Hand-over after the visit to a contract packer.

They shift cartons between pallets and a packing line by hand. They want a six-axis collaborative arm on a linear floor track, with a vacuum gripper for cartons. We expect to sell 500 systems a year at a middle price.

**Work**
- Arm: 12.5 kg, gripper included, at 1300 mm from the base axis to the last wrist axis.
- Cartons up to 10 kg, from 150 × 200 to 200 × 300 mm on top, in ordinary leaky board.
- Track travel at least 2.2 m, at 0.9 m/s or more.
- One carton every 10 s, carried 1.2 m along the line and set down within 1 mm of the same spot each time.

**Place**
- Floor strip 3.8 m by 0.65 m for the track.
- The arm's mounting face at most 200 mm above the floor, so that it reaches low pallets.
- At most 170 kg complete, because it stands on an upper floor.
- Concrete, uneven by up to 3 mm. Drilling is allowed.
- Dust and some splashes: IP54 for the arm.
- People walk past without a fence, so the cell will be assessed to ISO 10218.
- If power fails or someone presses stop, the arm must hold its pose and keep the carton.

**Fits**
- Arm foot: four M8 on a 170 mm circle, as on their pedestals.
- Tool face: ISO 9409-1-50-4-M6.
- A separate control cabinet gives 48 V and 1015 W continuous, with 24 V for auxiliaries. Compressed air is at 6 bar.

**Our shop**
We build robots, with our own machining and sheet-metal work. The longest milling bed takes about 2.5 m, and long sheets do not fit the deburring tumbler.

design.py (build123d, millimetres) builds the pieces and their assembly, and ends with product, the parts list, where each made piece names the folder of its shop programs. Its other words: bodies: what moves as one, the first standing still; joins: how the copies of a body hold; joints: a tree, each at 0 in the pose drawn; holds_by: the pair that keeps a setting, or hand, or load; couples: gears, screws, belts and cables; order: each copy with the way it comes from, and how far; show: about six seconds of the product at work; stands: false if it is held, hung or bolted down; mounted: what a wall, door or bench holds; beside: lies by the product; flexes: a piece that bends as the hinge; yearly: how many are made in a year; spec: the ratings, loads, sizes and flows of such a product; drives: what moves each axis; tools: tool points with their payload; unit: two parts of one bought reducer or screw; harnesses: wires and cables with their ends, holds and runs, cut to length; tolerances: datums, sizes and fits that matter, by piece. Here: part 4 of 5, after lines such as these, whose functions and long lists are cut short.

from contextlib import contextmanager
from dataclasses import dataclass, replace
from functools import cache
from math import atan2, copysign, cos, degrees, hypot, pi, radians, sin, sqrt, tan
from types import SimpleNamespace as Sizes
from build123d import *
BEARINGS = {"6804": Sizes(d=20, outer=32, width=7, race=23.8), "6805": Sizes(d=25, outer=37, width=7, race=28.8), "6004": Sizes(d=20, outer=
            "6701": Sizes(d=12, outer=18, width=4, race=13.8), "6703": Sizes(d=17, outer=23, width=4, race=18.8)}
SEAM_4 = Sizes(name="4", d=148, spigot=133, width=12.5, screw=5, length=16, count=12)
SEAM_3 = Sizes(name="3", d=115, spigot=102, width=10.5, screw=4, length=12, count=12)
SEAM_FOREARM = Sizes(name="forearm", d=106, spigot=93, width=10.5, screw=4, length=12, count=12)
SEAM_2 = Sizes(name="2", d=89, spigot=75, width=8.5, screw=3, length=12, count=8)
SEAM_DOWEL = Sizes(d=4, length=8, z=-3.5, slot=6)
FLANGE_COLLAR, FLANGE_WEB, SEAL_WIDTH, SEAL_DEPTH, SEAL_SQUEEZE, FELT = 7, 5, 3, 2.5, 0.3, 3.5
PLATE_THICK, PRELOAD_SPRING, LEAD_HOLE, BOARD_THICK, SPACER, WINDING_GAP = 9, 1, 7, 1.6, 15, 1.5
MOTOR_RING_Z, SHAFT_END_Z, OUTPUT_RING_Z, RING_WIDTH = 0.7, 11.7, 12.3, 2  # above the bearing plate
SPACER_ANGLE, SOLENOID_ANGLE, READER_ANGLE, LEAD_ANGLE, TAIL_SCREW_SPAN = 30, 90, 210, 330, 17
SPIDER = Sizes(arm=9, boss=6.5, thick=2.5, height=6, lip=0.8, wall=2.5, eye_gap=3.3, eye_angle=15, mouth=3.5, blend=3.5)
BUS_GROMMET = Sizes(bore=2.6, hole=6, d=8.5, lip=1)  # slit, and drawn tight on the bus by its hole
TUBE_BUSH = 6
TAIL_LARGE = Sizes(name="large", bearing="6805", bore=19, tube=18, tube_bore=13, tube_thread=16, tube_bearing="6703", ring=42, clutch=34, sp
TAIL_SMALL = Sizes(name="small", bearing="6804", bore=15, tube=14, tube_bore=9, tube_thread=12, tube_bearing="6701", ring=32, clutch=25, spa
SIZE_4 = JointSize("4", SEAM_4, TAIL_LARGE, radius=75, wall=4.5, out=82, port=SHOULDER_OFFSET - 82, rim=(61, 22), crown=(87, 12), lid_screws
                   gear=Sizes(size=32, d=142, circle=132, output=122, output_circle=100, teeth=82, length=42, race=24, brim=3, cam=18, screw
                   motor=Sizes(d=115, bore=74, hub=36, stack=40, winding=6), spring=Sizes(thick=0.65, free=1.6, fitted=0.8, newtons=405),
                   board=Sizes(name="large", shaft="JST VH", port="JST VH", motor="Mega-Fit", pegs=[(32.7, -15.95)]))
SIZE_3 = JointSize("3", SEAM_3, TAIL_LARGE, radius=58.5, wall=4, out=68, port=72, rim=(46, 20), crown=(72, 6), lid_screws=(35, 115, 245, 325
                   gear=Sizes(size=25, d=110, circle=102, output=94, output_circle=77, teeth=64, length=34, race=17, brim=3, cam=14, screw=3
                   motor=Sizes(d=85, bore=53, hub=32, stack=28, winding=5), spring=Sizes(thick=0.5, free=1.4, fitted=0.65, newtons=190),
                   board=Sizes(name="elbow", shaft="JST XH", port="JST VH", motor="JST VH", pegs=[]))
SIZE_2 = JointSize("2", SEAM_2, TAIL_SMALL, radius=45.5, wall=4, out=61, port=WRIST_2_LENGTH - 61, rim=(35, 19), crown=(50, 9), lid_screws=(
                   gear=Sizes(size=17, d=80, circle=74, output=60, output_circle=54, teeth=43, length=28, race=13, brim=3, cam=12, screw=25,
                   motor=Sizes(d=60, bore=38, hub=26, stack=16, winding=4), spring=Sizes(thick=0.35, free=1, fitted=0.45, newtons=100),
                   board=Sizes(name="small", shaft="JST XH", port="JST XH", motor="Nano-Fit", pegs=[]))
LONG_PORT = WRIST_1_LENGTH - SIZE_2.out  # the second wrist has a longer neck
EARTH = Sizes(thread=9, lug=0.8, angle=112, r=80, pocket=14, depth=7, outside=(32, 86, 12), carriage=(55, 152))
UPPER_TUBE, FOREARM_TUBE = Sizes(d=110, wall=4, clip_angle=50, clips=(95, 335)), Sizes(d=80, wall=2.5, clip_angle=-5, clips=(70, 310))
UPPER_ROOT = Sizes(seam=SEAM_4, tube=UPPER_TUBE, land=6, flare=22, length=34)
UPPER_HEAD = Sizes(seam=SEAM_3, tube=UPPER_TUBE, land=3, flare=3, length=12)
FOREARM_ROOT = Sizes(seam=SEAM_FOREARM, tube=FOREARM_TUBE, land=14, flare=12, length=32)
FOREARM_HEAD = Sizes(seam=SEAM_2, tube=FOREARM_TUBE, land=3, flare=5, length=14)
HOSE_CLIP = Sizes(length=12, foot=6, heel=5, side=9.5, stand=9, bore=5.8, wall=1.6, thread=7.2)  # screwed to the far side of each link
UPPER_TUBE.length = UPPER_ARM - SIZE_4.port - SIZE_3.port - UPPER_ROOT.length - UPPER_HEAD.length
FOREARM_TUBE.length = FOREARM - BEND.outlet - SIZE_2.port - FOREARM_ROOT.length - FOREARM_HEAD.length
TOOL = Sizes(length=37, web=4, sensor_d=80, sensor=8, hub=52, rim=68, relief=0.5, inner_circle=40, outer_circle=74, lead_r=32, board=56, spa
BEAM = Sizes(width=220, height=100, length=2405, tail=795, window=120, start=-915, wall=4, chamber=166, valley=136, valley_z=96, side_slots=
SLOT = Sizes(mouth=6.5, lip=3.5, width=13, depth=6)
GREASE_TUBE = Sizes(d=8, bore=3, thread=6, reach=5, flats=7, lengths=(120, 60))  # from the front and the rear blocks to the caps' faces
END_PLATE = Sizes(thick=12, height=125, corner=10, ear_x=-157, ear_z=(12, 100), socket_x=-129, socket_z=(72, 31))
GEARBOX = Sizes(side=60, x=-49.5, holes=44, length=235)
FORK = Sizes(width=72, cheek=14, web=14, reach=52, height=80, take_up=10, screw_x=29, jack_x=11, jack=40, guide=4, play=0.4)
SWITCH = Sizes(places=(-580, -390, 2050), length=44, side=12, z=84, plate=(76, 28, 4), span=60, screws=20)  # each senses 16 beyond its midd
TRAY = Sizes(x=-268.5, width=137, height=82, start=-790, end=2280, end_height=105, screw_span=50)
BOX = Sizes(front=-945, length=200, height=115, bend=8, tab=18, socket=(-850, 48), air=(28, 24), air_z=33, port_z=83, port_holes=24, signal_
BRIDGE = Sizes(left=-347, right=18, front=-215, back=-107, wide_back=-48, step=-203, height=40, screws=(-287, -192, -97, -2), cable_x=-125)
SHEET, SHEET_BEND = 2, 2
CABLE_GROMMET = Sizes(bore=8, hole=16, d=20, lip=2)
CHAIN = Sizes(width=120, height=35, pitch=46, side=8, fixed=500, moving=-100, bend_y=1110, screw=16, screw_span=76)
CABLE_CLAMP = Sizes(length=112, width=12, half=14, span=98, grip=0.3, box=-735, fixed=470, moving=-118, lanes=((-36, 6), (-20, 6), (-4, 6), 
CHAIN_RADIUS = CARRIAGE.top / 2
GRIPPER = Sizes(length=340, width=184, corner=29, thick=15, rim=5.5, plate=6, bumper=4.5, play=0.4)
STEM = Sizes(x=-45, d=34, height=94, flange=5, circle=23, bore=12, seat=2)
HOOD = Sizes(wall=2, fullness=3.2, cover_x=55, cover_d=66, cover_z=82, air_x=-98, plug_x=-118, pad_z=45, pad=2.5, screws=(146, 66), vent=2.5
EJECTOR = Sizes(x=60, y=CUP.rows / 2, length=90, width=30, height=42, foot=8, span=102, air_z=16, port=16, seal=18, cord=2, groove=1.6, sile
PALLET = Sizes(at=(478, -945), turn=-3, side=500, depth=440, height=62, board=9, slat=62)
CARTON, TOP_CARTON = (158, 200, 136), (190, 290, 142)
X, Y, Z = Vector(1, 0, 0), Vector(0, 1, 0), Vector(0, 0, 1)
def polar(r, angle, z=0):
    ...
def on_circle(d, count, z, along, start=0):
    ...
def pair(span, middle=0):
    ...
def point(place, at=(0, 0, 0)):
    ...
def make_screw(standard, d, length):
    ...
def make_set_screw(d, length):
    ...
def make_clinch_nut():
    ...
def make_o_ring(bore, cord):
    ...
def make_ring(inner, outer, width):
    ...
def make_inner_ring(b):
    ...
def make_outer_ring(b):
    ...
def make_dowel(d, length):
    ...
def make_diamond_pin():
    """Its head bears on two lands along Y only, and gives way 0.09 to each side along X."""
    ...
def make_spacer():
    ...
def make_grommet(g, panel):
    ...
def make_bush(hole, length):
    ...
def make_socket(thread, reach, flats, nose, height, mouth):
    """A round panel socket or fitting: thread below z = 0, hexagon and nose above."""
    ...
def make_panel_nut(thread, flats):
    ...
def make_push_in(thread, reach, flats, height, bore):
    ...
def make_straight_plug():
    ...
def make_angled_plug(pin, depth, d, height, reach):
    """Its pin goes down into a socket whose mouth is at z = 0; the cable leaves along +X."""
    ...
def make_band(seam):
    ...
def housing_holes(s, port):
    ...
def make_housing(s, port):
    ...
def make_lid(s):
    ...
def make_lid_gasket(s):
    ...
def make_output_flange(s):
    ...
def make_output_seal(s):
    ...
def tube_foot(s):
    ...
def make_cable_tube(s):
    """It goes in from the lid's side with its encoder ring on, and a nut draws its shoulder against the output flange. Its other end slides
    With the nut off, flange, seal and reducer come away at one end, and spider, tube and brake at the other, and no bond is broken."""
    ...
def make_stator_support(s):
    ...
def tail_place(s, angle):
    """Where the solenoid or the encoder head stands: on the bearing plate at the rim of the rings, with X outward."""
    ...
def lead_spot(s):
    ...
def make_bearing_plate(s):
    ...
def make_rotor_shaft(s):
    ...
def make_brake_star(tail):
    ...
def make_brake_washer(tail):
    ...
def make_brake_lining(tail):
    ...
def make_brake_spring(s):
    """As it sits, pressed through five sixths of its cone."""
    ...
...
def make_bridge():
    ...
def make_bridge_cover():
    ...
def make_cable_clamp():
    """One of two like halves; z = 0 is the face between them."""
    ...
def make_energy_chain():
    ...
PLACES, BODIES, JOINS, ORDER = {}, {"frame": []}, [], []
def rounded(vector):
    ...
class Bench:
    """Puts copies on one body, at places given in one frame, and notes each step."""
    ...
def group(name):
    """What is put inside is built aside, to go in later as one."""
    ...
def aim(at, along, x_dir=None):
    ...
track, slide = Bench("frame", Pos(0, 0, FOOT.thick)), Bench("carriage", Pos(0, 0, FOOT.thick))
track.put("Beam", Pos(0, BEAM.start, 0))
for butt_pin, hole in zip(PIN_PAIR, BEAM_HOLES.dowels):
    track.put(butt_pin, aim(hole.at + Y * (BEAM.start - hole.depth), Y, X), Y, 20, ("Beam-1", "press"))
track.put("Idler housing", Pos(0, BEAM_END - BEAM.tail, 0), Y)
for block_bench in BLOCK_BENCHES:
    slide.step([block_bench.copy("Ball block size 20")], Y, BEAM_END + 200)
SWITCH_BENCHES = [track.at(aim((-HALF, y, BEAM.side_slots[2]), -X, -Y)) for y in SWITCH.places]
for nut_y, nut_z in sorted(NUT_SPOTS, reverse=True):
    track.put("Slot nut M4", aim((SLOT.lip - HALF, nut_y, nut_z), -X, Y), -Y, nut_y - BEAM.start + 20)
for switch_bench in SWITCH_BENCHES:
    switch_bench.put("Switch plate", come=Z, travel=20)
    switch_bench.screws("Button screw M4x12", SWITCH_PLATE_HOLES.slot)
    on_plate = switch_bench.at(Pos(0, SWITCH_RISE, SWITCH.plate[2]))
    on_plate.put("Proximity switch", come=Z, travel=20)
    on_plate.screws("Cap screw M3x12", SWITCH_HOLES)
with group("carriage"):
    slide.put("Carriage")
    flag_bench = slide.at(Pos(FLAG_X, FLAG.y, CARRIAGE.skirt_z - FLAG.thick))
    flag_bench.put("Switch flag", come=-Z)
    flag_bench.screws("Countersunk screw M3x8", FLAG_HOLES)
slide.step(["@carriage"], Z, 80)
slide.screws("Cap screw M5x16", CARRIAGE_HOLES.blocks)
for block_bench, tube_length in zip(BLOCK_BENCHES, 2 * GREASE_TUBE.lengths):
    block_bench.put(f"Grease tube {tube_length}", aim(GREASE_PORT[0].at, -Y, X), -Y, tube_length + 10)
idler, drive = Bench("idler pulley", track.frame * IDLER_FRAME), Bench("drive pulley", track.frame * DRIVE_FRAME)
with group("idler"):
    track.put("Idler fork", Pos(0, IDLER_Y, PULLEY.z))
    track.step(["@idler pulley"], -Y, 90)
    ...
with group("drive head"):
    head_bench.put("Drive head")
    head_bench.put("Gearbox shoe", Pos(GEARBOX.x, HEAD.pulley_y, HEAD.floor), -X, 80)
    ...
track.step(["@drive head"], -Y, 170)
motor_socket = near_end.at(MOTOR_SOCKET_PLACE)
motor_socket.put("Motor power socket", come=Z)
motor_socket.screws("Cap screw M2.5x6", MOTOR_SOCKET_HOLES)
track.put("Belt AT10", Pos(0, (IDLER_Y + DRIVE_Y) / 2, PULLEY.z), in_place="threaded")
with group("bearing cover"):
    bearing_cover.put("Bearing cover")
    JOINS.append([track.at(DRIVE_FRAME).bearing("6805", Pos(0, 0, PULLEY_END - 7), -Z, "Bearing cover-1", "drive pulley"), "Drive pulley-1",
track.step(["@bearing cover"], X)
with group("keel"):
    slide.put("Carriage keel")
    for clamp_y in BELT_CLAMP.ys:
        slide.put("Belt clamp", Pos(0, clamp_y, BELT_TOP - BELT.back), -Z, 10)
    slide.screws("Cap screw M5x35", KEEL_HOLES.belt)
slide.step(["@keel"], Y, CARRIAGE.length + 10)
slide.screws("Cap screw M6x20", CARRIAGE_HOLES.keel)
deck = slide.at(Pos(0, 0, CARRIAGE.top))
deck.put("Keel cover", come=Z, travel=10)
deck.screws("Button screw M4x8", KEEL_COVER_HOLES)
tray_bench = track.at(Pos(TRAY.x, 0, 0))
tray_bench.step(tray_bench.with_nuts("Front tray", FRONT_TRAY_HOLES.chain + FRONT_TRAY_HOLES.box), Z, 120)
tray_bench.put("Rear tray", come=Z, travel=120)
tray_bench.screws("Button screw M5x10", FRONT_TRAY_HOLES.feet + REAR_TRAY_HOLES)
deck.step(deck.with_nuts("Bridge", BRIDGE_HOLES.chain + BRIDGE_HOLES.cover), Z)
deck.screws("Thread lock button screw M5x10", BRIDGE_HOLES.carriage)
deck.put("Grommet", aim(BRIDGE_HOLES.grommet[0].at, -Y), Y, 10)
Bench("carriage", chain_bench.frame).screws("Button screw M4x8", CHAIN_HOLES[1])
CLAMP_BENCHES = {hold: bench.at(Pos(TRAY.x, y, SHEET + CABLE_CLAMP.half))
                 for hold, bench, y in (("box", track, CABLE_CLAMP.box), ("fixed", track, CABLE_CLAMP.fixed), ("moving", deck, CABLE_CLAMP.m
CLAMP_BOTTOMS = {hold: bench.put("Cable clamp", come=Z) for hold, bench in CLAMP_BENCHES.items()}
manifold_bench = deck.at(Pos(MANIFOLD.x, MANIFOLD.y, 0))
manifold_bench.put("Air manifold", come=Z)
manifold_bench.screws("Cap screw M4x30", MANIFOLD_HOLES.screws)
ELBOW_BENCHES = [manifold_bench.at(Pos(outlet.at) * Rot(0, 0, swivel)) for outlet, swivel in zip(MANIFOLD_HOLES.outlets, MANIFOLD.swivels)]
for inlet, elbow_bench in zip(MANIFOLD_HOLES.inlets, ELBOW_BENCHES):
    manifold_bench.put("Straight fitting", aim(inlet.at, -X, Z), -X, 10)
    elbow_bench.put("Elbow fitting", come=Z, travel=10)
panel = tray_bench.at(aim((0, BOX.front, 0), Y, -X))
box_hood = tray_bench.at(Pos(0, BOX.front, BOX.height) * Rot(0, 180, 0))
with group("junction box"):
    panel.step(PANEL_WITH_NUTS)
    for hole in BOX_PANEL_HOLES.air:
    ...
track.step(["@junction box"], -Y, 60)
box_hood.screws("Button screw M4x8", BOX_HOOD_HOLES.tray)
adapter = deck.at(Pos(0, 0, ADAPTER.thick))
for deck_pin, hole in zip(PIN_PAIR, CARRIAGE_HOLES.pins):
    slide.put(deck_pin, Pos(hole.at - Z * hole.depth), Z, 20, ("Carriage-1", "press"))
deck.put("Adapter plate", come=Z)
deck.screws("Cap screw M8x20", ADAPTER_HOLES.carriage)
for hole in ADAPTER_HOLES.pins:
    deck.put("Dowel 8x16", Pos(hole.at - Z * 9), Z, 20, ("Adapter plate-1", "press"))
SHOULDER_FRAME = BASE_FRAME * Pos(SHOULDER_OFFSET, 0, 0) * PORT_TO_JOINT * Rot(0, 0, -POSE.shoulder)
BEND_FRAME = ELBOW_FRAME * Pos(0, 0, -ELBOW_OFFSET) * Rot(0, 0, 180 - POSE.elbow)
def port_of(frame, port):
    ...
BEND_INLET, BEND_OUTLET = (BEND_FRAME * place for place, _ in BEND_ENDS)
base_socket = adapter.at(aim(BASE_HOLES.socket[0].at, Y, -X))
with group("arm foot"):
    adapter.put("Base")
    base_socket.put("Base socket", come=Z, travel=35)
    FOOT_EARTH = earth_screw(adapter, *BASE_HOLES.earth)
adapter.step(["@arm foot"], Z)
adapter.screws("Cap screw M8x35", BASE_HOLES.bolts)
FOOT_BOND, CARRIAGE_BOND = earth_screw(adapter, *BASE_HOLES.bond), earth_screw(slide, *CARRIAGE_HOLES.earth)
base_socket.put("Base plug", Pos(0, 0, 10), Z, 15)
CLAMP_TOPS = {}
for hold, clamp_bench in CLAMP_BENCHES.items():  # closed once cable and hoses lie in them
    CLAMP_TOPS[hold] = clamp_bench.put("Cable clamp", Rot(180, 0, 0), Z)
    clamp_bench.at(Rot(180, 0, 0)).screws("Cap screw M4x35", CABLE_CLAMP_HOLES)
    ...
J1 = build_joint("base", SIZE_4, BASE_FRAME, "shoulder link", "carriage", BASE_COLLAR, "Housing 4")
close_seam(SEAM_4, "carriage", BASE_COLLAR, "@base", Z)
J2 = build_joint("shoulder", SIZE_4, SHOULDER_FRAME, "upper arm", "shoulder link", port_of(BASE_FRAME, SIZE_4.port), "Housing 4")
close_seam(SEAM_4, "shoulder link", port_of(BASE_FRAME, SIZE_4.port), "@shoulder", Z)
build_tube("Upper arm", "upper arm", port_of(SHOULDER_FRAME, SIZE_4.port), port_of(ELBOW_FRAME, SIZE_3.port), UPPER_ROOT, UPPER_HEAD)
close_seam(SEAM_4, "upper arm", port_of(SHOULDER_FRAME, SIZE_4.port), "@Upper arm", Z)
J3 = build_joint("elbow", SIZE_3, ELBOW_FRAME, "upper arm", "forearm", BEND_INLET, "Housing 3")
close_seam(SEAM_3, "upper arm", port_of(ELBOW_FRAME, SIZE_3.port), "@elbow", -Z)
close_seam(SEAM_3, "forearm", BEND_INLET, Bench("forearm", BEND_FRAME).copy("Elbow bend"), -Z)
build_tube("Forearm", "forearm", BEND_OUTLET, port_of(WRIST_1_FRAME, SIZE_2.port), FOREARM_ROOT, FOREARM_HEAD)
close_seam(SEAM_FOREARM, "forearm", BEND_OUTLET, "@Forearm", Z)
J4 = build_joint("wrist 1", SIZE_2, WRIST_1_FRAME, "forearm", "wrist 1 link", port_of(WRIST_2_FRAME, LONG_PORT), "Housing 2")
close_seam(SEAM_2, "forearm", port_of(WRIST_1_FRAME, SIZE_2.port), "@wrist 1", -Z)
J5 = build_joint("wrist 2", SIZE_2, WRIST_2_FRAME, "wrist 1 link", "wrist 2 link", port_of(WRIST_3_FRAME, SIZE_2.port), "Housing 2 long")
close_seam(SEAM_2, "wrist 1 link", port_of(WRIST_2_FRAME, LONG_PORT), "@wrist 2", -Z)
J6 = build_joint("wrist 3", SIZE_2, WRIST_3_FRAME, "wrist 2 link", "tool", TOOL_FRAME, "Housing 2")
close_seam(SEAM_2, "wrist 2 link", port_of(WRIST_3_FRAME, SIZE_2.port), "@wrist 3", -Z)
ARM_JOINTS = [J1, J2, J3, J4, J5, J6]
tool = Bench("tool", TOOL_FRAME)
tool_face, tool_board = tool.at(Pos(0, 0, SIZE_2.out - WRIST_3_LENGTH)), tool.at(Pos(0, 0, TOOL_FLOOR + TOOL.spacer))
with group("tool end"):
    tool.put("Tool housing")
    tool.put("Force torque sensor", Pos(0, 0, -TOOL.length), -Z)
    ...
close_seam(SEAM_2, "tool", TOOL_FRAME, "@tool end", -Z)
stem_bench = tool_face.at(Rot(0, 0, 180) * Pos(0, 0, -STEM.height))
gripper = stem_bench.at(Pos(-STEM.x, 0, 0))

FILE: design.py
ejector_bench, plate_bench = gripper.at(Pos(EJECTOR.x, EJECTOR.y, 0)), gripper.at(Pos(0, 0, -GRIPPER.thick))
tool_face.put("Dowel 6x12", Pos(TOOL_FLANGE_HOLES.pin[0].at - Z * 6), -Z, 15, ("Tool flange-1", "press"))
stem_bench.put("Gripper stem", come=-Z, travel=15)
stem_bench.screws("Cap screw M6x12", STEM_HOLES.flange)
with group("hood"):
    gripper.put("Gripper hood")
    gripper.put("Air inlet fitting", Pos(HOOD.air_x, 0, HOOD.pad_z) * Rot(0, 0, 30), Z)
    gripper.put("Bulkhead nut", Pos(HOOD.air_x, 0, HOOD.pad_z - HOOD.pad - 3) * Rot(0, 0, 30), -Z)
    gripper.put("Gripper socket", Pos(HOOD.plug_x, 0, HOOD.pad_z) * Rot(0, 0, 30), Z)
    gripper.put("Gripper socket nut", Pos(HOOD.plug_x, 0, HOOD.pad_z - HOOD.pad - 3) * Rot(0, 0, 30), -Z)
    on_hump = gripper.at(Pos(HOOD.cover_x, 0, HOOD.cover_z))
    on_hump.put("Round cover", come=Z)
    on_hump.screws("Tapping screw 2.9x9.5", ROUND_COVER_HOLES)
with group("gripper"):
    gripper.put("Gripper body")
    ejector_bench.put("Ejector O-ring", Pos(0, 0, EJECTOR.groove / 2), Z)
    ejector_bench.put("Vacuum ejector", come=Z)
    gripper.screws("Sealing screw M5x16", BODY_HOLES.ejector)
    gripper.step(["@hood"], Z, 60)
    gripper.screws("Cap screw M3x8", HOOD_HOLES, well=55)
    gripper.put("Bumper", come=-Z, travel=25, join=("Gripper body-1", "glue"))
gripper.step(["@gripper"], -Z, 60)
gripper.screws("Sealing screw M5x16", BODY_HOLES.stem)
with group("suction plate"):
    plate_bench.put("Suction plate")
    gripper.put("Chamber gasket", Pos(0, 0, PLATE_TOP), Z)
    CUP_PLACES = [Pos(x, y, 0) * Rot(180, 0, 0) for x, y in CUP_SPOTS]
    NIPPLES, CUPS = ([plate_bench.copy(piece, place) for place in CUP_PLACES] for piece in ("Cup nipple", "Suction cup"))
    plate_bench.step(NIPPLES, -Z, 15)
    plate_bench.step(CUPS, -Z, 15)
    JOINS += [[cup, nipple, "snap"] for cup, nipple in zip(CUPS, NIPPLES)]
gripper.step(["@suction plate"], -Z, 20)
plate_bench.screws("Countersunk screw M4x12", SUCTION_HOLES.screws)
tool_plug, gripper_plug = tool.at(TOOL_SOCKET * Pos(0, 0, 8)), gripper.at(Pos(HOOD.plug_x, 0, HOOD.pad_z + 14) * Rot(0, 0, 180))
tool_plug.put("Tool plug", come=Z, travel=10)
gripper_plug.put("Gripper plug", come=Z, travel=12)

# ---------------------------------------------------------------- the clips of the gripper's hose
HOSE_CLIPS = {}


def hose_clip(name, link, hole, along=Z, lean=0):
    """A clip that leans sends its end of a loop the same way round the joint as the other end, so that the hose winds on and does not twist."""
    bench = link.at(aim(hole.at, along, -hole.along) * Rot(lean, 0, 0))
    HOSE_CLIPS[name] = {"by": bench.put("Hose clip", come=X, travel=15), "at": bench.point(HOSE_CLIP.stand, HOSE_CLIP.side, 0), "along": bench.way(Z)}
    bench.screws("Button screw M4x12", HOSE_CLIP_HOLES)


hose_clip("deck", deck, *ADAPTER_HOLES.clip, polar(1, 120))
for joint, number, lean in ((J1, 0, 0), (J2, 1, 135), (J4, 0, 0), (J5, 0, 0), (J6, 0, 135)):
    hose_clip(joint.name, joint.case, housing_holes(joint.size, joint.size.port).clips[number], lean=lean)
for link, start, root in (("upper arm", port_of(SHOULDER_FRAME, SIZE_4.port), UPPER_ROOT), ("forearm", BEND_OUTLET, FOREARM_ROOT)):
    for end, hole in zip(("root", "head"), tube_holes(root.tube)):
        hose_clip(f"{link} {end}", Bench(link, start * Pos(0, 0, root.length)), hole)
hose_clip("tool", tool, *TOOL_HOUSING_HOLES.clip, lean=-90)

# ---------------------------------------------------------------- the load
load = Bench("frame", Pos(*PALLET.at, 0) * Rot(0, 0, PALLET.turn))
load.put("Pallet", come=X, travel=100)
STACKS = [(k * (CARTON[0] + 2), y) for y in pair(CARTON[1] + 2) for k in (-1, 0, 1)]
for layer in range(2):
    for number, (stack_x, stack_y) in enumerate(STACKS, 1):
        load.put("Carton", Pos(stack_x, stack_y, PALLET.height + layer * CARTON[2]), Z, 20, (f"Carton-{number}" if layer else "Pallet-1", "rests"))
for number, stack_x in enumerate(pair(TOP_CARTON[0] + 2, -44), 1):
    load.put("Top carton", Pos(stack_x, -52, PALLET.height + 2 * CARTON[2]), Z, 20)
    JOINS += [[f"Top carton-{number}", f"Carton-{len(STACKS) + under}", "rests"] for under in (number, number + 1, number + 3, number + 4)]

# ================================================================ wiring
# Supply rails. The control cabinet, with the supply, its breakers and brake chopper, the stop button and the track's servo drive, stands apart.
#   48 V, 7.3 A, on a 13 A breaker: cabinet > Arm cable socket > arm cable in the chain > Base plug > drive boards of base, shoulder and elbow
#   48 V, on the elbow board's 5 A fuse F1: drive boards of the three wrists > tool board. Between boards each pole has two wires and two contacts
#   12 V, 0.4 A: step-down on each drive board, for its gate driver and brake solenoid; a second step-down gives 3.3 V, 0.1 A from it, for controller and encoders
#   24 V, 0.6 A: step-down on the tool board > Tool socket > tool cable > ejector (DO0 shuts its air, DO1 blows off, DI0 is its vacuum switch); a second step-down gives 3.3 V
#   48 V, 9 A three-phase and 24 V, 0.3 A for the brake: cabinet > Motor power socket > track gearmotor
# Each joint: motor on the bridge Q1 to Q6 (J3), solenoid on Q7 (J4), both encoders on SPI (J5). Force torque sensor: tool board J3.
# Track encoder, home switch and both limit switches: Signal socket. The stop button cuts both 48 V rails, and every brake falls in by its spring;
# the ejector's valve is open without power, so the carton stays on the cups. No mains reaches the robot.
# Earth: cabinet > Arm cable socket > the box's stud, and > green-yellow core > pin 5 of the Base socket > the arm's foot > carriage.
# The arm cable's screen is clamped all round in the shell of the Base plug, and lies on earth at the Arm cable socket.
# Air, 6 bar: junction box > Air hose 4 > manifold > Arm hose > Air inlet fitting > ejector, where 5 bar are left at 105 l/min.
# Vacuum: cups > nipples > chamber > non-return valve > ejector > silencer > the hood's vents. If the air fails, that valve shuts the vacuum in, and DI0 has the carton set down.
HARNESSES = []
BUS = (("+48V", "red"), ("GND", "black"), ("+48V", "red"), ("GND", "black"), ("RS485_A", "white"), ("RS485_B", "blue"))
ARM_PINS = {"+48V": "1", "RS485_A": "2", "GND": "3", "RS485_B": "4", "PE": "5"}  # of both halves of the foot's L-coded M12, and of the Arm cable socket
PHASES = (("PHASE_U", "brown"), ("PHASE_V", "black"), ("PHASE_W", "grey"))
SPI = (("+3V3", "red"), ("GND", "black"), ("SCK", "yellow"), ("MISO", "green"))
MOTOR_PINS = {"Mega-Fit": ["PHASE_V", "PHASE_U", "PHASE_W", "-"], "JST VH": list(dict(PHASES)), "Nano-Fit": list(dict(PHASES))[::-1]}
PLUG_TOP = {"Mega-Fit": 29, "JST VH": 17, "Nano-Fit": 16, "JST XH": 10, "JST PH": 8.5, "JST GH": 8}  # above the board


def end_on(copy, by, bench, at, out, row=None, **more):
    return {"on": copy, "by": by, "at": bench.point(*at), "out": bench.way(out), **({"row": bench.way(row)} if row else {}), **more}


def header(board, ref, threaded=False):
    return {"board": board, "ref": ref, "fitted_in_place": threaded}


def pin_to_pin(lines, gauge, amps, first=1):
    return [[net, f"a.{pin}", f"b.{pin}", f"{gauge} {colour}", amps] for pin, (net, colour) in enumerate(lines, first)]


def harness(name, after, a, b, length, points, cover=None, **what):
    via = ["a", length, *points, "b"]
    HARNESSES.append({"name": name, "after": after, "ends": {"a": a, "b": b}, "runs": [{"via": via, "cover": cover} if cover else via], **what})


def board_top(j):
    return j.size.deck + SPACER + SPIDER.height + BOARD_THICK


def bus_end(bench, end, length, loop, grommet, at, onward):
    """A plug, the loop of that length from it to its grommet, and the points by which the bus goes on from there."""
    return Sizes(end=end, length=length, loop=[bench.point(*p) for p in loop], hold={"by": grommet, "at": bench.point(*at), "along": bench.way(Z)}, onward=[bench.point(*p) for p in onward])


def down_the_shaft(j):
    """From J1 over to the middle of the board, and down the cable tube."""
    s = j.size
    reach = 0.106 * s.tail.board
    return bus_end(j.case, header(j.board, "J1", threaded=True), LEAD_LENGTHS[s.name].shaft, [(reach, 1, board_top(j) + PLUG_TOP[s.board.shaft] + 0.85 * reach)],
                   j.shaft_grommet, (0, 0, board_top(j) - BOARD_THICK / 2), [(0, 0, s.ledge_face), (0, 0, tube_foot(s))])


def out_of_the_port(j):
    """From J2 over the board's edge to the spider's eye, and down beside the motor to the port's axis."""
    s = j.size
    eye = polar(s.eye_r, SPIDER.eye_angle, s.deck + SPACER + SPIDER.thick / 2)
    return bus_end(j.case, header(j.board, "J2"), LEAD_LENGTHS[s.name].port, [((0.38 * s.tail.board + eye.X) / 2, eye.Y / 2, board_top(j) + PLUG_TOP[s.board.port] + 7)],
                   j.port_grommet, eye, [(s.eye_r + 5, 0.6 * eye.Y, 0.25 * eye.Z)])


def bus_wires(gauge, amps):
    return pin_to_pin(BUS[:4], f"{gauge} PTFE flex", amps / 2) + pin_to_pin(BUS[4:], "AWG22 PTFE flex" if gauge == "AWG20" else "AWG26 PTFE flex", 0.05, 5)


def bus_link(name, after, a, b, length, wires, points=()):
    """Threaded through a joint's shaft, except on the way to the elbow, and laid in as the next seam closes. In a shaft it twists between the two grommets, which keep pull and twist from the plugs."""
    HARNESSES.append({"name": name, "after": after, "ends": {"a": a.end, "b": b.end}, "holds": {"first": a.hold, "second": b.hold}, "wires": wires,
                      "runs": [["a", a.length, *a.loop, "first"], {"via": ["first", length, *a.onward, *points, *b.onward[::-1], "second"], "cover": "twisted"}, ["b", b.length, *b.loop, "second"]]})


LEAD_LENGTHS = {"4": Sizes(shaft=50, port=60, motor=90, brake=55, encoders=65), "3": Sizes(shaft=39, port=50, motor=80, brake=55, encoders=65),
                "2": Sizes(shaft=31, port=39, motor=75, brake=43, encoders=55)}
UP_THE_BASE = down_the_shaft(J1)
SOCKET_PINS = {str(pin): at for pin, (at, _) in enumerate([*on_circle(8, 4, -26, Z, 135), *on_circle(12, 1, -26, Z)], 1)}  # at its back; the two wires of a pole are crimped into one 1.5 mm2 contact


def socket_end(*nets):
    pins = {ARM_PINS[net]: SOCKET_PINS[ARM_PINS[net]] for net in nets}
    return end_on("Base socket-1", "lead", base_socket, sum(pins.values(), Vector()) / len(pins), -Z, X, amps=16, pins={pin: base_socket.point(*at) for pin, at in pins.items()})


def earth_ring(screw, bench, hole, out):
    return end_on(screw, "ring M4", bench, hole.at, out, -hole.along)


def earth_lead(name, after, a, b, length, points=(), pin="1"):
    harness(name, after, a, b, length, points, wires=[["PE", f"a.{pin}", "b.1", "1.5 mm2 green-yellow"]])


HARNESSES.append({"name": "Bus to base", "after": "@base", "holds": {"first": UP_THE_BASE.hold}, "ends": {"a": UP_THE_BASE.end, "b": socket_end(*dict(BUS))},
                  "runs": [["a", UP_THE_BASE.length, *UP_THE_BASE.loop, "first"], {"via": ["first", 270, *UP_THE_BASE.onward, adapter.point(0, 14, 32), "b"], "cover": "twisted"}],
                  "wires": [[net, start, f"b.{ARM_PINS[net]}", *size] for net, start, _, *size in bus_wires("AWG20", 7.3)]})
earth_lead("Foot earth lead", FOOT_EARTH, socket_end("PE"), earth_ring(FOOT_EARTH, adapter, *BASE_HOLES.earth, -polar(1, EARTH.angle)), 45, pin=ARM_PINS["PE"])
earth_lead("Carriage earth lead", CARRIAGE_BOND, earth_ring(FOOT_BOND, adapter, *BASE_HOLES.bond, X), earth_ring(CARRIAGE_BOND, slide, *CARRIAGE_HOLES.earth, X), 110)
earth_lead("Box earth lead", BOX_EARTH_NUT, end_on("Arm cable socket-1", "screw", box_hood.at(BOX_SOCKET), (-12, 0, -8), -Z, pins={ARM_PINS["PE"]: box_hood.at(BOX_SOCKET).point(-12, 0, -8)}),
           end_on(BOX_EARTH_NUT, "ring M5", panel, BOX_EARTH_SEAT, Y, Z), 110, pin=ARM_PINS["PE"])
INTO_THE_TOOL = bus_end(tool_board, header("Tool board-1", "J1", threaded=True), 65, [(0, 25, 14.5), (0, TOOL.board / 2 + 4, 3), (0, 20, -4.5), (0, 8, -5)], TOOL_GROMMET, (0, 0, BOARD_THICK / 2), [])
FUSED_BUS = [[net.replace("+48V", "+48V_WRISTS>+48V"), *wire] for net, *wire in bus_wires("AWG24", 4.5)]
bus_link("Bus to shoulder", "@shoulder", down_the_shaft(J2), out_of_the_port(J1), 210, bus_wires("AWG20", 7.3))
bus_link("Bus to elbow", "@elbow", out_of_the_port(J2), out_of_the_port(J3), 580, bus_wires("AWG20", 7.3))
bus_link("Bus to wrist 1", "@wrist 1", down_the_shaft(J3), out_of_the_port(J4), 730, FUSED_BUS, [rounded(point(BEND_FRAME, (17, 0, 17))), rounded(BEND_OUTLET.position)])
bus_link("Bus to wrist 2", "@wrist 2", down_the_shaft(J4), out_of_the_port(J5), 150, bus_wires("AWG24", 4.5))
bus_link("Bus to wrist 3", "@wrist 3", down_the_shaft(J5), out_of_the_port(J6), 135, bus_wires("AWG24", 4.5))
bus_link("Bus to tool", "@wrist 3", down_the_shaft(J6), INTO_THE_TOOL, 125, bus_wires("AWG24", 0.6))


def round_the_edge(j, start_angle, end_angle, plug):
    """From under the board round its edge to a header on top."""
    edge, top = j.size.tail.board / 2, board_top(j) + PLUG_TOP[plug]
    turned = (start_angle + end_angle) / 2
    return [j.case.point(*p) for p in (polar(edge + 1.5, start_angle, j.size.deck + 11), polar(edge + 4, turned, board_top(j) + 2), polar(edge - 1, end_angle, top + 5.5))]


def joint_leads(j):
    s, lengths = j.size, LEAD_LENGTHS[j.size.name]
    winding = (*tuple(lead_spot(s))[:2], s.stack_end + s.motor.winding)
    gauge, amps = {"4": ("AWG16", 8.6), "3": ("AWG18", 6.4), "2": ("AWG22", 2.4)}[s.name]  # holding the rated torque
    harness(f"{j.name} motor", f"@{j.name}", end_on(j.stator, "lead", j.case, winding, Z, polar(1, LEAD_ANGLE - 90), pitch=1.7), header(j.board, "J3", threaded=True), lengths.motor,
            [j.case.point(*lead_spot(s)), *round_the_edge(j, LEAD_ANGLE, 324, s.board.motor)],
            wires=[[net, f"a.{pin}", f"b.{MOTOR_PINS[s.board.motor].index(net) + 1}", f"{gauge} PTFE {colour}", amps] for pin, (net, colour) in enumerate(PHASES, 1)])
    harness(f"{j.name} brake", f"@{j.name}", end_on(j.solenoid, "lead", j.case.at(tail_place(s, SOLENOID_ANGLE)), (14, 0, 7), X, Y, pitch=1.3), header(j.board, "J4"), lengths.brake,
            round_the_edge(j, SOLENOID_ANGLE, SOLENOID_ANGLE, "JST PH"), wires=pin_to_pin((("+12V", "red"), ("BRAKE", "blue")), "AWG26 silicone", 0.17))
    harness(f"{j.name} encoders", f"@{j.name}", end_on(j.reader, "lead", j.case.at(tail_place(s, READER_ANGLE)), (10, 0, 8), X, Y, pitch=1), header(j.board, "J5"), lengths.encoders,
            round_the_edge(j, READER_ANGLE - 2, 190, "JST GH"), wires=pin_to_pin((*SPI, ("CS_MOTOR", "white"), ("CS_OUTPUT", "violet")), "AWG28 PTFE", 0.05))


for joint in ARM_JOINTS:
    joint_leads(joint)

TOOL_LINES = (("AI2", "white"), ("AI3", "brown"), ("DI1", "green"), ("DI0", "yellow"), ("+24V", "grey"), ("DO1", "pink"), ("DO0", "blue"), ("GND", "red"))
GRIPPER_LINES = (("+24V", "brown"), ("DO1", "white"), ("GND", "blue"), ("DO0", "black"), ("DI0", "grey"))
GRIPPER_AMPS = {"+24V": 0.6, "GND": 0.6}
harness("Sensor lead", "Tool socket-1", end_on("Force torque sensor-1", "lead", tool, (-TOOL.lead_r, 0, -TOOL.length - TOOL.relief), Z, Y, pitch=1), header("Tool board-1", "J3", threaded=True), 38,
        [tool_board.point(-TOOL.lead_r, 0, 8), tool_board.point(5 - TOOL.lead_r, 0, 12.5)], wires=pin_to_pin((*SPI, ("CS_SENSOR", "white"), ("READY", "violet")), "AWG28 PTFE", 0.05))
harness("Tool socket lead", "Tool socket-1", end_on("Tool socket-1", "lead", tool.at(TOOL_SOCKET), (0, 0, -8), -Z, Y, pitch=0.8), header("Tool board-1", "J2", threaded=True), 17,
        [tool_board.point(25, 0, 12)], wires=pin_to_pin(TOOL_LINES, "AWG28 PTFE", 0.6))
harness("Tool cable", "Gripper plug-1", end_on("Tool socket-1", "M8 8", tool_plug, (0, 0, 26), Z, drawn="Tool plug-1"), end_on("Gripper socket-1", "M12 5", gripper_plug, (22, 0, 10), X, drawn="Gripper plug-1"), 100, [],
        cables=[{"kind": "5x0.14 robot cable", "d": 4.2, "from": "a", "to": "b",
                 "cores": [[net, str([line for line, _ in TOOL_LINES].index(net) + 1), str(pin), colour, GRIPPER_AMPS.get(net, 0.05)] for pin, (net, colour) in enumerate(GRIPPER_LINES, 1)]}])
harness("Ejector lead", "Vacuum ejector-1", end_on("Vacuum ejector-1", "lead", ejector_bench, (-EJECTOR.length / 2, 0, 33), -X, Y, pitch=1.2),
        end_on("Gripper socket-1", "solder", gripper, (HOOD.plug_x, 0, HOOD.pad_z - 11), -Z, Y, pitch=1.6), 183, [gripper.point(STEM.x, 40, 20), gripper.point(HOOD.plug_x + 6, 16, 12)],
        wires=pin_to_pin(GRIPPER_LINES, "AWG26 silicone", 0.6))
harness("Ejector hose", "@hood", end_on("Vacuum ejector-1", "fitting", ejector_bench, (-EJECTOR.length / 2, 0, EJECTOR.air_z), -X),
        end_on("Air inlet fitting-1", "fitting", gripper, (HOOD.air_x, 0, HOOD.pad_z - 12), -Z), 135, [gripper.point(STEM.x, 25, 8)], cables=[{"kind": "PU hose 6x4", "d": 6, "from": "a", "to": "b"}])

CHAIN_RUN = round(2 * CHAIN.bend_y - CABLE_CLAMP.fixed - CABLE_CLAMP.moving + pi * CHAIN_RADIUS)


def through_the_chain(name, place, a, b, in_the_box, in_the_tray, on_the_carriage, cable):
    """place counts the lanes from the tray's outer wall; each stretch has its length, the first and the last with their points."""
    lane = CABLE_CLAMP.lanes[place - 1][0]
    holds = {hold: {"by": CLAMP_BOTTOMS[hold], "after": CLAMP_TOPS[hold], "at": bench.point(lane, 0, 0), "along": [0, 1, 0]} for hold, bench in CLAMP_BENCHES.items()}
    by_the_wall = [tray_bench.point(8 * place - TRAY.width / 2 + 1, y, SHEET + 4.5) for y in range(CABLE_CLAMP.box + 170, CABLE_CLAMP.fixed - 200, 200)]
    tray_run = ["box", in_the_tray, CLAMP_BENCHES["box"].point(lane, 40, -2), *by_the_wall, CLAMP_BENCHES["fixed"].point(lane, -70, -3), "fixed"]
    HARNESSES.append({"name": name, "after": "Base plug-1", "ends": {"a": a, "b": b}, "holds": holds, "cables": [{**cable, "from": "a", "to": "b"}],
                      "runs": [["a", *in_the_box, "box"],
                               {"via": tray_run, "dressed": True, "in": "Front tray-1"},  # laid by hand and kept there by its weight, not by a set bend
                               {"via": ["fixed", CHAIN_RUN, "moving"], "chain": True, "in": "Energy chain-1"}, ["moving", *on_the_carriage, "b"]]})


CABLE_LANE, GROMMET = CABLE_CLAMP.lanes[-1][0], BRIDGE_HOLES.grommet[0].at
ARM_CORES = (("+48V", "brown 1.5 mm2", 7.3), ("RS485_A", "white 0.34 mm2", 0.05), ("GND", "blue 1.5 mm2", 7.3), ("RS485_B", "black 0.34 mm2", 0.05), ("PE", "green-yellow 1.5 mm2", 0))
through_the_chain("Arm cable", len(CABLE_CLAMP.lanes), end_on("Arm cable socket-1", "screw", box_hood.at(BOX_SOCKET), (0, 0, -8), -Z, X),
                  end_on("Base socket-1", "M12 power 5", base_socket, (28, 0, 21), X, drawn="Base plug-1", fitted_in_place=True),
                  [180, tray_bench.point(8, BOX.socket[0] + 25, 46)], 1229,
                  [500, deck.point((TRAY.x + CABLE_LANE + GROMMET.X) / 2, BRIDGE.front + 30, 26), deck.point(*GROMMET), deck.point(GROMMET.X, 30, 24), deck.point(-95, 100, 29)],
                  {"kind": "3x1.5 + 2x0.34 screened chain cable with a twisted data pair", "d": 8, "cores": [[net, ARM_PINS[net], ARM_PINS[net], *core] for net, *core in ARM_CORES]})
# The track's four air lines end in self-sealing elbows on the carriage: the last feeds the gripper, the others are spare.
HOSES = [(3, 202, 1209, 420), (2, 198, 1212, 395), (0, 199, 1216, 375), (1, 201, 1220, 355)]  # bulkhead, then the lengths in the box, in the tray and on the carriage
for number, (inlet, (bulkhead, box_length, tray_length, deck_length)) in enumerate(zip(MANIFOLD_HOLES.inlets, HOSES), 1):
    through_the_chain(f"Air hose {number}", number, end_on(f"Bulkhead fitting-{bulkhead + 1}", "fitting", panel, BOX_PANEL_HOLES.air[bulkhead].at + Z * 16, Z),
                      end_on(f"Straight fitting-{number}", "fitting", manifold_bench, inlet.at - X * 22, -X), [box_length], tray_length,
                      [deck_length, deck.point(TRAY.x + 45, BRIDGE.front + 4 + 12 * number, 9)], {"kind": "black PU hose 6x4", "d": 6})

def loop(bench, length, *points):
    """A free length of hose, led by points given as radius, angle and height."""
    return [length, *[bench.point(*polar(*p)) for p in points]]

# The gripper's hose is clamped to the links, with a loop at each joint. The joint limits are set one turn either way from the pose in which it is dressed
HARNESSES.append({"name": "Arm hose", "holds": HOSE_CLIPS, "cables": [{"kind": "black PU hose 6x4", "d": 6, "from": "a", "to": "b"}],
                  "ends": {"a": end_on("Elbow fitting-4", "fitting", ELBOW_BENCHES[-1], (-21, 0, 11), -X), "b": end_on("Air inlet fitting-1", "fitting", gripper, (HOOD.air_x, 0, HOOD.pad_z + 26), Z)},
                  "runs": [["a", 212, "deck", *loop(adapter, 730, (170, 65, 20), (245, 100, 100), (150, 95, 110)),
                            "base", *loop(J1.case, 840, (120, 215, 30), (250, 225, -20), (320, 255, -60), (220, 290, -50)),
                            "shoulder", *loop(J2.case, 360, (105, 105, 15), (130, 85, 25), (140, 45, 0)), "upper arm root", 241,
                            "upper arm head", *loop(J3.case, 490, (100, -65, -45), (80, -120, -80), (60, -170, -160)), "forearm root", 241,
                            "forearm head", *loop(J4.case, 225, (70, -45, 45)),
                            "wrist 1", *loop(J4.case, 560, (100, -75, -65), (240, -70, -70), (150, -85, -110)),
                            "wrist 2", *loop(J5.case, 525, (85, -75, -65), (150, -45, -140), (135, -42, -230), (80, -40, -165)),
                            "wrist 3", *loop(J6.case, 500, (85, -130, -40), (215, -150, -30), (215, -165, -90), (100, -155, -92)),
                            "tool", *loop(tool, 130, (70, -45, -32)), "b"]]})

MOTOR_SIDE, LEAD_Y, SOCKET_BACK, SLOT_X, SLOT_Z = GEARBOX.x - GEARBOX.side / 2, BEAM.start + BEAM.lead_y, BEAM.start + 3, SLOT.lip + SLOT.depth / 2 - HALF, BEAM.side_slots[1]
harness("Track motor lead", "Signal socket-1", end_on("Track gearmotor-1", "lead", track, (MOTOR_SIDE, LEAD_Y, SLOT_Z + 5), -X, Y, pitch=2),
        end_on("Motor power socket-1", "ferrule", motor_socket, (0, 0, -15), -Z, X, amps=20, pins={str(k): motor_socket.point(*at) for k, (at, _) in enumerate(on_circle(11, 6, -15, Z), 1)}), 80,
        [track.point(-HALF, LEAD_Y, SLOT_Z + 5), track.point(END_PLATE.socket_x, LEAD_Y - 10, END_PLATE.socket_z[0] - 5)],
        wires=pin_to_pin(PHASES, "AWG16 PTFE", 9) + pin_to_pin([("PE", "green-yellow")], "AWG16 PTFE", 0, 4) + pin_to_pin((("BRAKE+", "red"), ("BRAKE-", "blue")), "AWG22 PTFE", 0.3, 5))
SWITCH_NAMES, SWITCH_LINES = ("near limit", "home", "far limit"), (("+24V", "brown"), ("0V", "blue"), ("OUT", "black"))
ENCODER_LINES = (("ENC_5V", "red"), ("ENC_0V", "black"), ("ENC_A", "white"), ("ENC_B", "blue"))
HARNESSES.append({
    "name": "Track signals", "after": "Signal socket-1",
    "ends": {"a": end_on("Track gearmotor-1", "lead", track, (MOTOR_SIDE, LEAD_Y - 4, SLOT_Z - 5), -X, Y, pitch=1.2),
             "b": end_on("Signal socket-1", "JST PHD 2x7", track, (END_PLATE.socket_x, SOCKET_BACK, END_PLATE.socket_z[1]), Y, X, fitted_in_place=True),
             **{name: end_on(f"Proximity switch-{k}", "lead", bench, (SWITCH.length / 2 + 20, SWITCH_RISE, SWITCH.plate[2] + SWITCH.side / 2), X)
                for k, (name, bench) in enumerate(zip(SWITCH_NAMES, SWITCH_BENCHES), 1)}},
    "runs": [{"via": ["a", 75, track.point(-HALF, LEAD_Y - 4, SLOT_Z - 5), "b"], "cover": "twisted"},
             *[{"via": [name, length, track.point(-HALF - 6, y - 95, SLOT_Z + 2), track.point(SLOT_X, y - 130, SLOT_Z), track.point(SLOT_X, y - 170, SLOT_Z + shift),
                        track.point(SLOT_X, LEAD_Y + 2, SLOT_Z + shift), track.point(-HALF - 14, LEAD_Y - 10, SLOT_Z + shift - 10), "b"], "dressed": True}  # pushed behind the lips of the beam's slot, which keep them
               for name, y, shift, length in zip(SWITCH_NAMES, SWITCH.places, (0, -3.6, 3.6), (320, 508, 2951))]],
    "wires": pin_to_pin(ENCODER_LINES, "AWG26 PTFE", 0.1),
    "cables": [{"kind": "3x0.14 sensor cable", "d": 3, "from": name, "to": "b", "cores": [[f"{net}_{k + 1}", str(pin), str(4 + 3 * k + pin), colour, 0.02] for pin, (net, colour) in enumerate(SWITCH_LINES, 1)]}
               for k, name in enumerate(SWITCH_NAMES)]})


def copies(name, piece):
    return [place * piece for place in PLACES[name]]


if __name__ == "__main__":
    assembly = Compound(children=[
        *copies("Beam", make_beam()),  # Beam
        *copies("Idler housing", make_idler_housing()),  # Idler housing
        *copies("Foot", make_foot()),  # Foot
        *copies("Beam clamp", make_beam_clamp()),  # Beam clamp
        *copies("Tray cleat", make_tray_cleat()),  # Tray cleat
        *copies("Slot bar", make_slot_bar()),  # Slot bar
        *copies("Profile rail size 20", make_rail()),  # Profile rail size 20
        *copies("Ball block size 20", make_ball_block()),  # Ball block size 20
        *copies("Grease tube 120", make_grease_tube(GREASE_TUBE.lengths[0])),  # Grease tube 120
        *copies("Grease tube 60", make_grease_tube(GREASE_TUBE.lengths[1])),  # Grease tube 60
        *copies("Slot nut M4", make_slot_nut()),  # Slot nut M4
        *copies("Switch plate", make_switch_plate()),  # Switch plate
        *copies("Proximity switch", make_proximity_switch()),  # Proximity switch
        *copies("Carriage", make_carriage()),  # Carriage
        *copies("Carriage keel", make_keel()),  # Carriage keel
        *copies("Keel cover", make_keel_cover()),  # Keel cover
        *copies("Switch flag", make_switch_flag()),  # Switch flag
        *copies("Carriage cap", make_carriage_cap()),  # Carriage cap
        *copies("Belt clamp", make_belt_clamp()),  # Belt clamp
        *copies("Belt AT10", make_belt()),  # Belt AT10
        *copies("Idler pulley", make_idler_pulley()),  # Idler pulley
        *copies("Idler fork", make_idler_fork()),  # Idler fork
        *copies("Idler spacer", make_ring(*IDLER_SPACER)),  # Idler spacer
        *copies("Idler axle", make_idler_axle()),  # Idler axle
        *copies("End plate", make_end_plate()),  # End plate
        *copies("Idler hood", make_idler_hood()),  # Idler hood
        *copies("Head plate", make_head_plate()),  # Head plate
        *copies("Drive head", make_drive_head()),  # Drive head
        *copies("Head cover", make_head_cover()),  # Head cover
        *copies("Bearing cover", make_bearing_cover()),  # Bearing cover
        *copies("Head strip", make_head_strip()),  # Head strip
        *copies("Gearbox shoe", make_gearbox_shoe()),  # Gearbox shoe
        *copies("Drive pulley", make_drive_pulley()),  # Drive pulley
        *copies("Pulley flange", make_pulley_flange()),  # Pulley flange
        *copies("Track gearmotor", make_gearmotor()),  # Track gearmotor
        *copies("Track gearmotor shaft", make_gearmotor_shaft()),  # Track gearmotor shaft
        *copies("Buffer", make_buffer()),  # Buffer
        *copies("Motor power socket", make_motor_socket()),  # Motor power socket
        *copies("Signal socket", make_socket(20, 15, 23, 21, 6, 17)),  # Signal socket
        *copies("Terminal cover", make_terminal_cover()),  # Terminal cover
        *copies("Front tray", make_front_tray()),  # Front tray
        *copies("Rear tray", make_rear_tray()),  # Rear tray
        *copies("Bridge", make_bridge()),  # Bridge
        *copies("Bridge cover", make_bridge_cover()),  # Bridge cover
        *copies("Grommet", make_grommet(CABLE_GROMMET, SHEET)),  # Grommet
        *copies("Energy chain", make_energy_chain()),  # Energy chain
        *copies("Cable clamp", make_cable_clamp()),  # Cable clamp
        *copies("Air manifold", make_manifold()),  # Air manifold
        *copies("Straight fitting", make_push_in(10, 6, 13, 22, 6)),  # Straight fitting
        *copies("Elbow fitting", make_elbow_fitting()),  # Elbow fitting
        *copies("Box panel", make_box_panel()),  # Box panel
        *copies("Box hood", make_box_hood()),  # Box hood
        *copies("Bulkhead fitting", make_push_in(14, 16, 17, 18, 6)),  # Bulkhead fitting
        *copies("Bulkhead nut", make_panel_nut(14, 17)),  # Bulkhead nut
        *copies("Blanking plug", make_blanking_plug()),  # Blanking plug
        *copies("Blanking plug nut", make_panel_nut(20, 24)),  # Blanking plug nut
        *copies("Thin nut M5", make_panel_nut(5, 8)),  # Thin nut M5
        *copies("Arm cable socket", make_heavy_socket()),  # Arm cable socket
        *copies("Adapter plate", make_adapter_plate()),  # Adapter plate
        *copies("Set screw M6x10", make_set_screw(6, 10)),  # Set screw M6x10
        *copies("Set screw M6x40", make_set_screw(6, FORK.jack)),  # Set screw M6x40
        *copies("Lock nut M6", make_panel_nut(6, 10)),  # Lock nut M6
        *copies("Set screw M8x10", make_set_screw(8, 10)),  # Set screw M8x10
        *copies("Thread lock button screw M5x10", make_screw("ISO7380", 5, 10)),  # Thread lock button screw M5x10
        *copies("Lock nut M4", make_panel_nut(4, 7)),  # Lock nut M4
        *copies("Lead bush", make_bush(LEAD_HOLE, PLATE_THICK)),  # Lead bush
        *copies("Dowel 8x16", make_dowel(8, 16)),  # Dowel 8x16
        *copies("Diamond pin 8x16", make_diamond_pin()),  # Diamond pin 8x16
        *copies("Dowel 4x8", make_dowel(SEAM_DOWEL.d, SEAM_DOWEL.length)),  # Dowel 4x8
        *copies("Base", make_base()),  # Base
        *copies("Base socket", make_socket(16, 26, 19, 17, 10, 12)),  # Base socket
        *copies("Base plug", make_angled_plug(12, 6, 18, 11, 28)),  # Base plug
        *copies("Earth screw M4x8", make_screw("ISO7380", 4, 8)),  # Earth screw M4x8
        *copies("Housing 4", make_housing(SIZE_4, SIZE_4.port)),  # Housing 4
        *copies("Lid 4", make_lid(SIZE_4)),  # Lid 4
        *copies("Lid gasket 4", make_lid_gasket(SIZE_4)),  # Lid gasket 4
        *copies("Seam band 4", make_band(SEAM_4)),  # Seam band 4
        *copies("Output flange 4", make_output_flange(SIZE_4)),  # Output flange 4
        *copies("Cable tube 4", make_cable_tube(SIZE_4)),  # Cable tube 4
        *copies("Stator support 4", make_stator_support(SIZE_4)),  # Stator support 4
        *copies("Bearing plate 4", make_bearing_plate(SIZE_4)),  # Bearing plate 4
        *copies("Rotor shaft 4", make_rotor_shaft(SIZE_4)),  # Rotor shaft 4
        *copies("Encoder spider 4", make_spider(SIZE_4)),  # Encoder spider 4
        *copies("Brake disc spring 4", make_brake_spring(SIZE_4)),  # Brake disc spring 4
        *copies("Output seal 4", make_output_seal(SIZE_4)),  # Output seal 4
        *copies("Stator 4", make_stator(SIZE_4)),  # Stator 4
        *copies("Magnet rotor 4", make_rotor(SIZE_4)),  # Magnet rotor 4
        *copies("Wave generator 4", make_wave_generator(SIZE_4)),  # Wave generator 4
        *copies("Flexspline 4", make_flexspline(SIZE_4)),  # Flexspline 4
        *copies("Crossed roller ring 4", make_crossed_roller_ring(SIZE_4)),  # Crossed roller ring 4
        *copies("Circular spline 4", make_circular_spline(SIZE_4)),  # Circular spline 4
        *copies("Housing 3", make_housing(SIZE_3, SIZE_3.port)),  # Housing 3
        *copies("Lid 3", make_lid(SIZE_3)),  # Lid 3
        *copies("Lid gasket 3", make_lid_gasket(SIZE_3)),  # Lid gasket 3
        *copies("Seam band 3", make_band(SEAM_3)),  # Seam band 3
        *copies("Output flange 3", make_output_flange(SIZE_3)),  # Output flange 3
        *copies("Cable tube 3", make_cable_tube(SIZE_3)),  # Cable tube 3
        *copies("Stator support 3", make_stator_support(SIZE_3)),  # Stator support 3
        *copies("Bearing plate 3", make_bearing_plate(SIZE_3)),  # Bearing plate 3
        *copies("Rotor shaft 3", make_rotor_shaft(SIZE_3)),  # Rotor shaft 3
        *copies("Encoder spider 3", make_spider(SIZE_3)),  # Encoder spider 3
        *copies("Brake disc spring 3", make_brake_spring(SIZE_3)),  # Brake disc spring 3
        *copies("Output seal 3", make_output_seal(SIZE_3)),  # Output seal 3
        *copies("Stator 3", make_stator(SIZE_3)),  # Stator 3
        *copies("Magnet rotor 3", make_rotor(SIZE_3)),  # Magnet rotor 3
        *copies("Wave generator 3", make_wave_generator(SIZE_3)),  # Wave generator 3
        *copies("Flexspline 3", make_flexspline(SIZE_3)),  # Flexspline 3
        *copies("Crossed roller ring 3", make_crossed_roller_ring(SIZE_3)),  # Crossed roller ring 3
        *copies("Circular spline 3", make_circular_spline(SIZE_3)),  # Circular spline 3
        *copies("Housing 2", make_housing(SIZE_2, SIZE_2.port)),  # Housing 2
        *copies("Housing 2 long", make_housing(SIZE_2, LONG_PORT)),  # Housing 2 long
        *copies("Lid 2", make_lid(SIZE_2)),  # Lid 2
        *copies("Lid gasket 2", make_lid_gasket(SIZE_2)),  # Lid gasket 2
        *copies("Seam band 2", make_band(SEAM_2)),  # Seam band 2
        *copies("Output flange 2", make_output_flange(SIZE_2)),  # Output flange 2
        *copies("Cable tube 2", make_cable_tube(SIZE_2)),  # Cable tube 2
        *copies("Stator support 2", make_stator_support(SIZE_2)),  # Stator support 2
        *copies("Bearing plate 2", make_bearing_plate(SIZE_2)),  # Bearing plate 2
        *copies("Rotor shaft 2", make_rotor_shaft(SIZE_2)),  # Rotor shaft 2
        *copies("Encoder spider 2", make_spider(SIZE_2)),  # Encoder spider 2
        *copies("Brake disc spring 2", make_brake_spring(SIZE_2)),  # Brake disc spring 2
        *copies("Output seal 2", make_output_seal(SIZE_2)),  # Output seal 2
        *copies("Stator 2", make_stator(SIZE_2)),  # Stator 2
        *copies("Magnet rotor 2", make_rotor(SIZE_2)),  # Magnet rotor 2
        *copies("Wave generator 2", make_wave_generator(SIZE_2)),  # Wave generator 2
        *copies("Flexspline 2", make_flexspline(SIZE_2)),  # Flexspline 2
        *copies("Crossed roller ring 2", make_crossed_roller_ring(SIZE_2)),  # Crossed roller ring 2
        *copies("Circular spline 2", make_circular_spline(SIZE_2)),  # Circular spline 2
        *copies("Brake star large", make_brake_star(TAIL_LARGE)),  # Brake star large
        *copies("Brake washer large", make_brake_washer(TAIL_LARGE)),  # Brake washer large
        *copies("Brake lining large", make_brake_lining(TAIL_LARGE)),  # Brake lining large
        *copies("Drive board large", make_drive_board(SIZE_4)),  # Drive board large
        *copies("Drive board elbow", make_drive_board(SIZE_3)),  # Drive board elbow
        *copies("Preload wave spring large", make_ring(32, 36.6, PRELOAD_SPRING)),  # Preload wave spring large
        *copies("Felt seal large", make_ring(TAIL_LARGE.tube - 0.4, 25, FELT)),  # Felt seal large
        *copies("Tube bush large", make_bush(TAIL_LARGE.tube_bore, TUBE_BUSH)),  # Tube bush large
        *copies("Tube nut large", make_panel_nut(TAIL_LARGE.tube_thread, 19)),  # Tube nut large
        *copies("Brake shim large", make_brake_shim(TAIL_LARGE)),  # Brake shim large
        *copies("Circlip large", make_circlip(TAIL_LARGE)),  # Circlip large
        *copies("Motor encoder ring large", make_motor_ring(TAIL_LARGE)),  # Motor encoder ring large
        *copies("Output encoder ring large", make_ring(BEARINGS[TAIL_LARGE.tube_bearing].d, TAIL_LARGE.ring, RING_WIDTH)),  # Output encoder ring large
        *copies("Brake star small", make_brake_star(TAIL_SMALL)),  # Brake star small
        *copies("Brake washer small", make_brake_washer(TAIL_SMALL)),  # Brake washer small
        *copies("Brake lining small", make_brake_lining(TAIL_SMALL)),  # Brake lining small
        *copies("Drive board small", make_drive_board(SIZE_2)),  # Drive board small
        *copies("Preload wave spring small", make_ring(27, 31.6, PRELOAD_SPRING)),  # Preload wave spring small
        *copies("Felt seal small", make_ring(TAIL_SMALL.tube - 0.4, 20, FELT)),  # Felt seal small
        *copies("Tube bush small", make_bush(TAIL_SMALL.tube_bore, TUBE_BUSH)),  # Tube bush small
        *copies("Tube nut small", make_panel_nut(TAIL_SMALL.tube_thread, 15)),  # Tube nut small
        *copies("Brake shim small", make_brake_shim(TAIL_SMALL)),  # Brake shim small
        *copies("Circlip small", make_circlip(TAIL_SMALL)),  # Circlip small
        *copies("Motor encoder ring small", make_motor_ring(TAIL_SMALL)),  # Motor encoder ring small
        *copies("Output encoder ring small", make_ring(BEARINGS[TAIL_SMALL.tube_bearing].d, TAIL_SMALL.ring, RING_WIDTH)),  # Output encoder ring small
        *copies("Bearing 6805 outer ring", make_outer_ring(BEARINGS["6805"])),  # Bearing 6805 outer ring
        *copies("Bearing 6805 inner ring", make_inner_ring(BEARINGS["6805"])),  # Bearing 6805 inner ring
        *copies("Bearing 6804 outer ring", make_outer_ring(BEARINGS["6804"])),  # Bearing 6804 outer ring
        *copies("Bearing 6804 inner ring", make_inner_ring(BEARINGS["6804"])),  # Bearing 6804 inner ring
        *copies("Bearing 6004 outer ring", make_outer_ring(BEARINGS["6004"])),  # Bearing 6004 outer ring
        *copies("Bearing 6004 inner ring", make_inner_ring(BEARINGS["6004"])),  # Bearing 6004 inner ring
        *copies("Bearing 6703 outer ring", make_outer_ring(BEARINGS["6703"])),  # Bearing 6703 outer ring
        *copies("Bearing 6703 inner ring", make_inner_ring(BEARINGS["6703"])),  # Bearing 6703 inner ring
        *copies("Bearing 6701 outer ring", make_outer_ring(BEARINGS["6701"])),  # Bearing 6701 outer ring
        *copies("Bearing 6701 inner ring", make_inner_ring(BEARINGS["6701"])),  # Bearing 6701 inner ring
        *copies("Brake solenoid", make_solenoid()),  # Brake solenoid
        *copies("Brake solenoid pin", make_solenoid_pin()),  # Brake solenoid pin
        *copies("Encoder head", make_encoder_head()),  # Encoder head
        *copies("Board spacer", make_spacer()),  # Board spacer
        *copies("Board grommet", make_grommet(BUS_GROMMET, BOARD_THICK)),  # Board grommet
        *copies("Spider grommet", make_grommet(BUS_GROMMET, SPIDER.thick)),  # Spider grommet
        *copies("Upper arm tube", make_tube(UPPER_TUBE)),  # Upper arm tube
        *copies("Upper arm root", make_tube_end(UPPER_ROOT)),  # Upper arm root
        *copies("Upper arm head", make_tube_end(UPPER_HEAD)),  # Upper arm head
        *copies("Forearm tube", make_tube(FOREARM_TUBE)),  # Forearm tube
        *copies("Forearm root", make_tube_end(FOREARM_ROOT)),  # Forearm root
        *copies("Forearm head", make_tube_end(FOREARM_HEAD)),  # Forearm head
        *copies("Elbow bend", make_elbow_bend()),  # Elbow bend
        *copies("Seam band forearm", make_band(SEAM_FOREARM)),  # Seam band forearm
        *copies("Hose clip", make_hose_clip()),  # Hose clip
        *copies("Tool housing", make_tool_housing()),  # Tool housing
        *copies("Tool flange", make_tool_flange()),  # Tool flange
        *copies("Tool seal", make_tool_seal()),  # Tool seal
        *copies("Tool board", make_tool_board()),  # Tool board
        *copies("Tool board spacer", make_ring(3.2, 6, TOOL.spacer)),  # Tool board spacer
        *copies("Force torque sensor", make_force_sensor()),  # Force torque sensor
        *copies("Tool socket", make_socket(8, 8, 11, 10, 8, 8)),  # Tool socket
        *copies("Dowel 6x12", make_dowel(6, 12)),  # Dowel 6x12
        *copies("Gripper stem", make_stem()),  # Gripper stem
        *copies("Gripper body", make_gripper_body()),  # Gripper body
        *copies("Gripper hood", make_hood()),  # Gripper hood
        *copies("Round cover", make_round_cover()),  # Round cover
        *copies("Bumper", make_bumper()),  # Bumper
        *copies("Suction plate", make_suction_plate()),  # Suction plate
        *copies("Chamber gasket", make_chamber_gasket()),  # Chamber gasket
        *copies("Cup nipple", make_cup_nipple()),  # Cup nipple
        *copies("Suction cup", make_suction_cup()),  # Suction cup
        *copies("Vacuum ejector", make_ejector()),  # Vacuum ejector
        *copies("Ejector O-ring", make_o_ring(EJECTOR.seal, EJECTOR.cord)),  # Ejector O-ring
        *copies("Sealing screw M5x16", make_screw("ISO10642", 5, 16)),  # Sealing screw M5x16
        *copies("Clinch nut M4", make_clinch_nut()),  # Clinch nut M4

        *copies("Air inlet fitting", make_push_in(14, 12, 17, 26, 6)),  # Air inlet fitting
        *copies("Gripper socket", make_socket(12, 11, 15, 14, 14, 12)),  # Gripper socket
        *copies("Tool plug", make_straight_plug()),  # Tool plug
        *copies("Gripper plug", make_angled_plug(12, 8, 14, 10, 22)),  # Gripper plug
        *copies("Gripper socket nut", make_panel_nut(12, 15)),  # Gripper socket nut
        *copies("Tapping screw 2.9x9.5", make_tapping_screw()),  # Tapping screw 2.9x9.5
        *copies("Pallet", make_pallet()),  # Pallet
        *copies("Carton", make_carton(CARTON)),  # Carton
        *copies("Top carton", make_carton(TOP_CARTON)),  # Top carton
        *copies("Cap screw M8x40", make_screw("ISO4762", 8, 40)),  # Cap screw M8x40
        *copies("Button screw M5x12", make_screw("ISO7380", 5, 12)),  # Button screw M5x12
        *copies("Cap screw M5x16", make_screw("ISO4762", 5, 16)),  # Cap screw M5x16
        *copies("Cap screw M5x18", make_screw("ISO4762", 5, 18)),  # Cap screw M5x18
        *copies("Button screw M4x12", make_screw("ISO7380", 4, 12)),  # Button screw M4x12
        *copies("Cap screw M3x12", make_screw("ISO4762", 3, 12)),  # Cap screw M3x12
        *copies("Countersunk screw M3x8", make_screw("ISO10642", 3, 8)),  # Countersunk screw M3x8
        *copies("Countersunk screw M2.5x8", make_screw("ISO10642", 2.5, 8)),  # Countersunk screw M2.5x8
        *copies("Countersunk screw M5x35", make_screw("ISO10642", 5, 35)),  # Countersunk screw M5x35
        *copies("Countersunk screw M4x12", make_screw("ISO10642", 4, 12)),  # Countersunk screw M4x12
        *copies("Cap screw M6x20", make_screw("ISO4762", 6, 20)),  # Cap screw M6x20
        *copies("Cap screw M5x40", make_screw("ISO4762", 5, 40)),  # Cap screw M5x40
        *copies("Cap screw M5x35", make_screw("ISO4762", 5, 35)),  # Cap screw M5x35
        *copies("Button screw M4x16", make_screw("ISO7380", 4, 16)),  # Button screw M4x16
        *copies("Cap screw M4x50", make_screw("ISO4762", 4, 50)),  # Cap screw M4x50
        *copies("Button screw M5x10", make_screw("ISO7380", 5, 10)),  # Button screw M5x10
        *copies("Button screw M4x8", make_screw("ISO7380", 4, 8)),  # Button screw M4x8
        *copies("Cap screw M4x30", make_screw("ISO4762", 4, 30)),  # Cap screw M4x30
        *copies("Cap screw M8x20", make_screw("ISO4762", 8, 20)),  # Cap screw M8x20
        *copies("Cap screw M8x35", make_screw("ISO4762", 8, 35)),  # Cap screw M8x35
        *copies("Cap screw M4x35", make_screw("ISO4762", 4, 35)),  # Cap screw M4x35
        *copies("Cap screw M2.5x6", make_screw("ISO4762", 2.5, 6)),  # Cap screw M2.5x6
        *copies("Cap screw M3x8", make_screw("ISO4762", 3, 8)),  # Cap screw M3x8
        *copies("Countersunk screw M5x16", make_screw("ISO10642", 5, 16)),  # Countersunk screw M5x16
        *copies("Cap screw M4x12", make_screw("ISO4762", 4, 12)),  # Cap screw M4x12
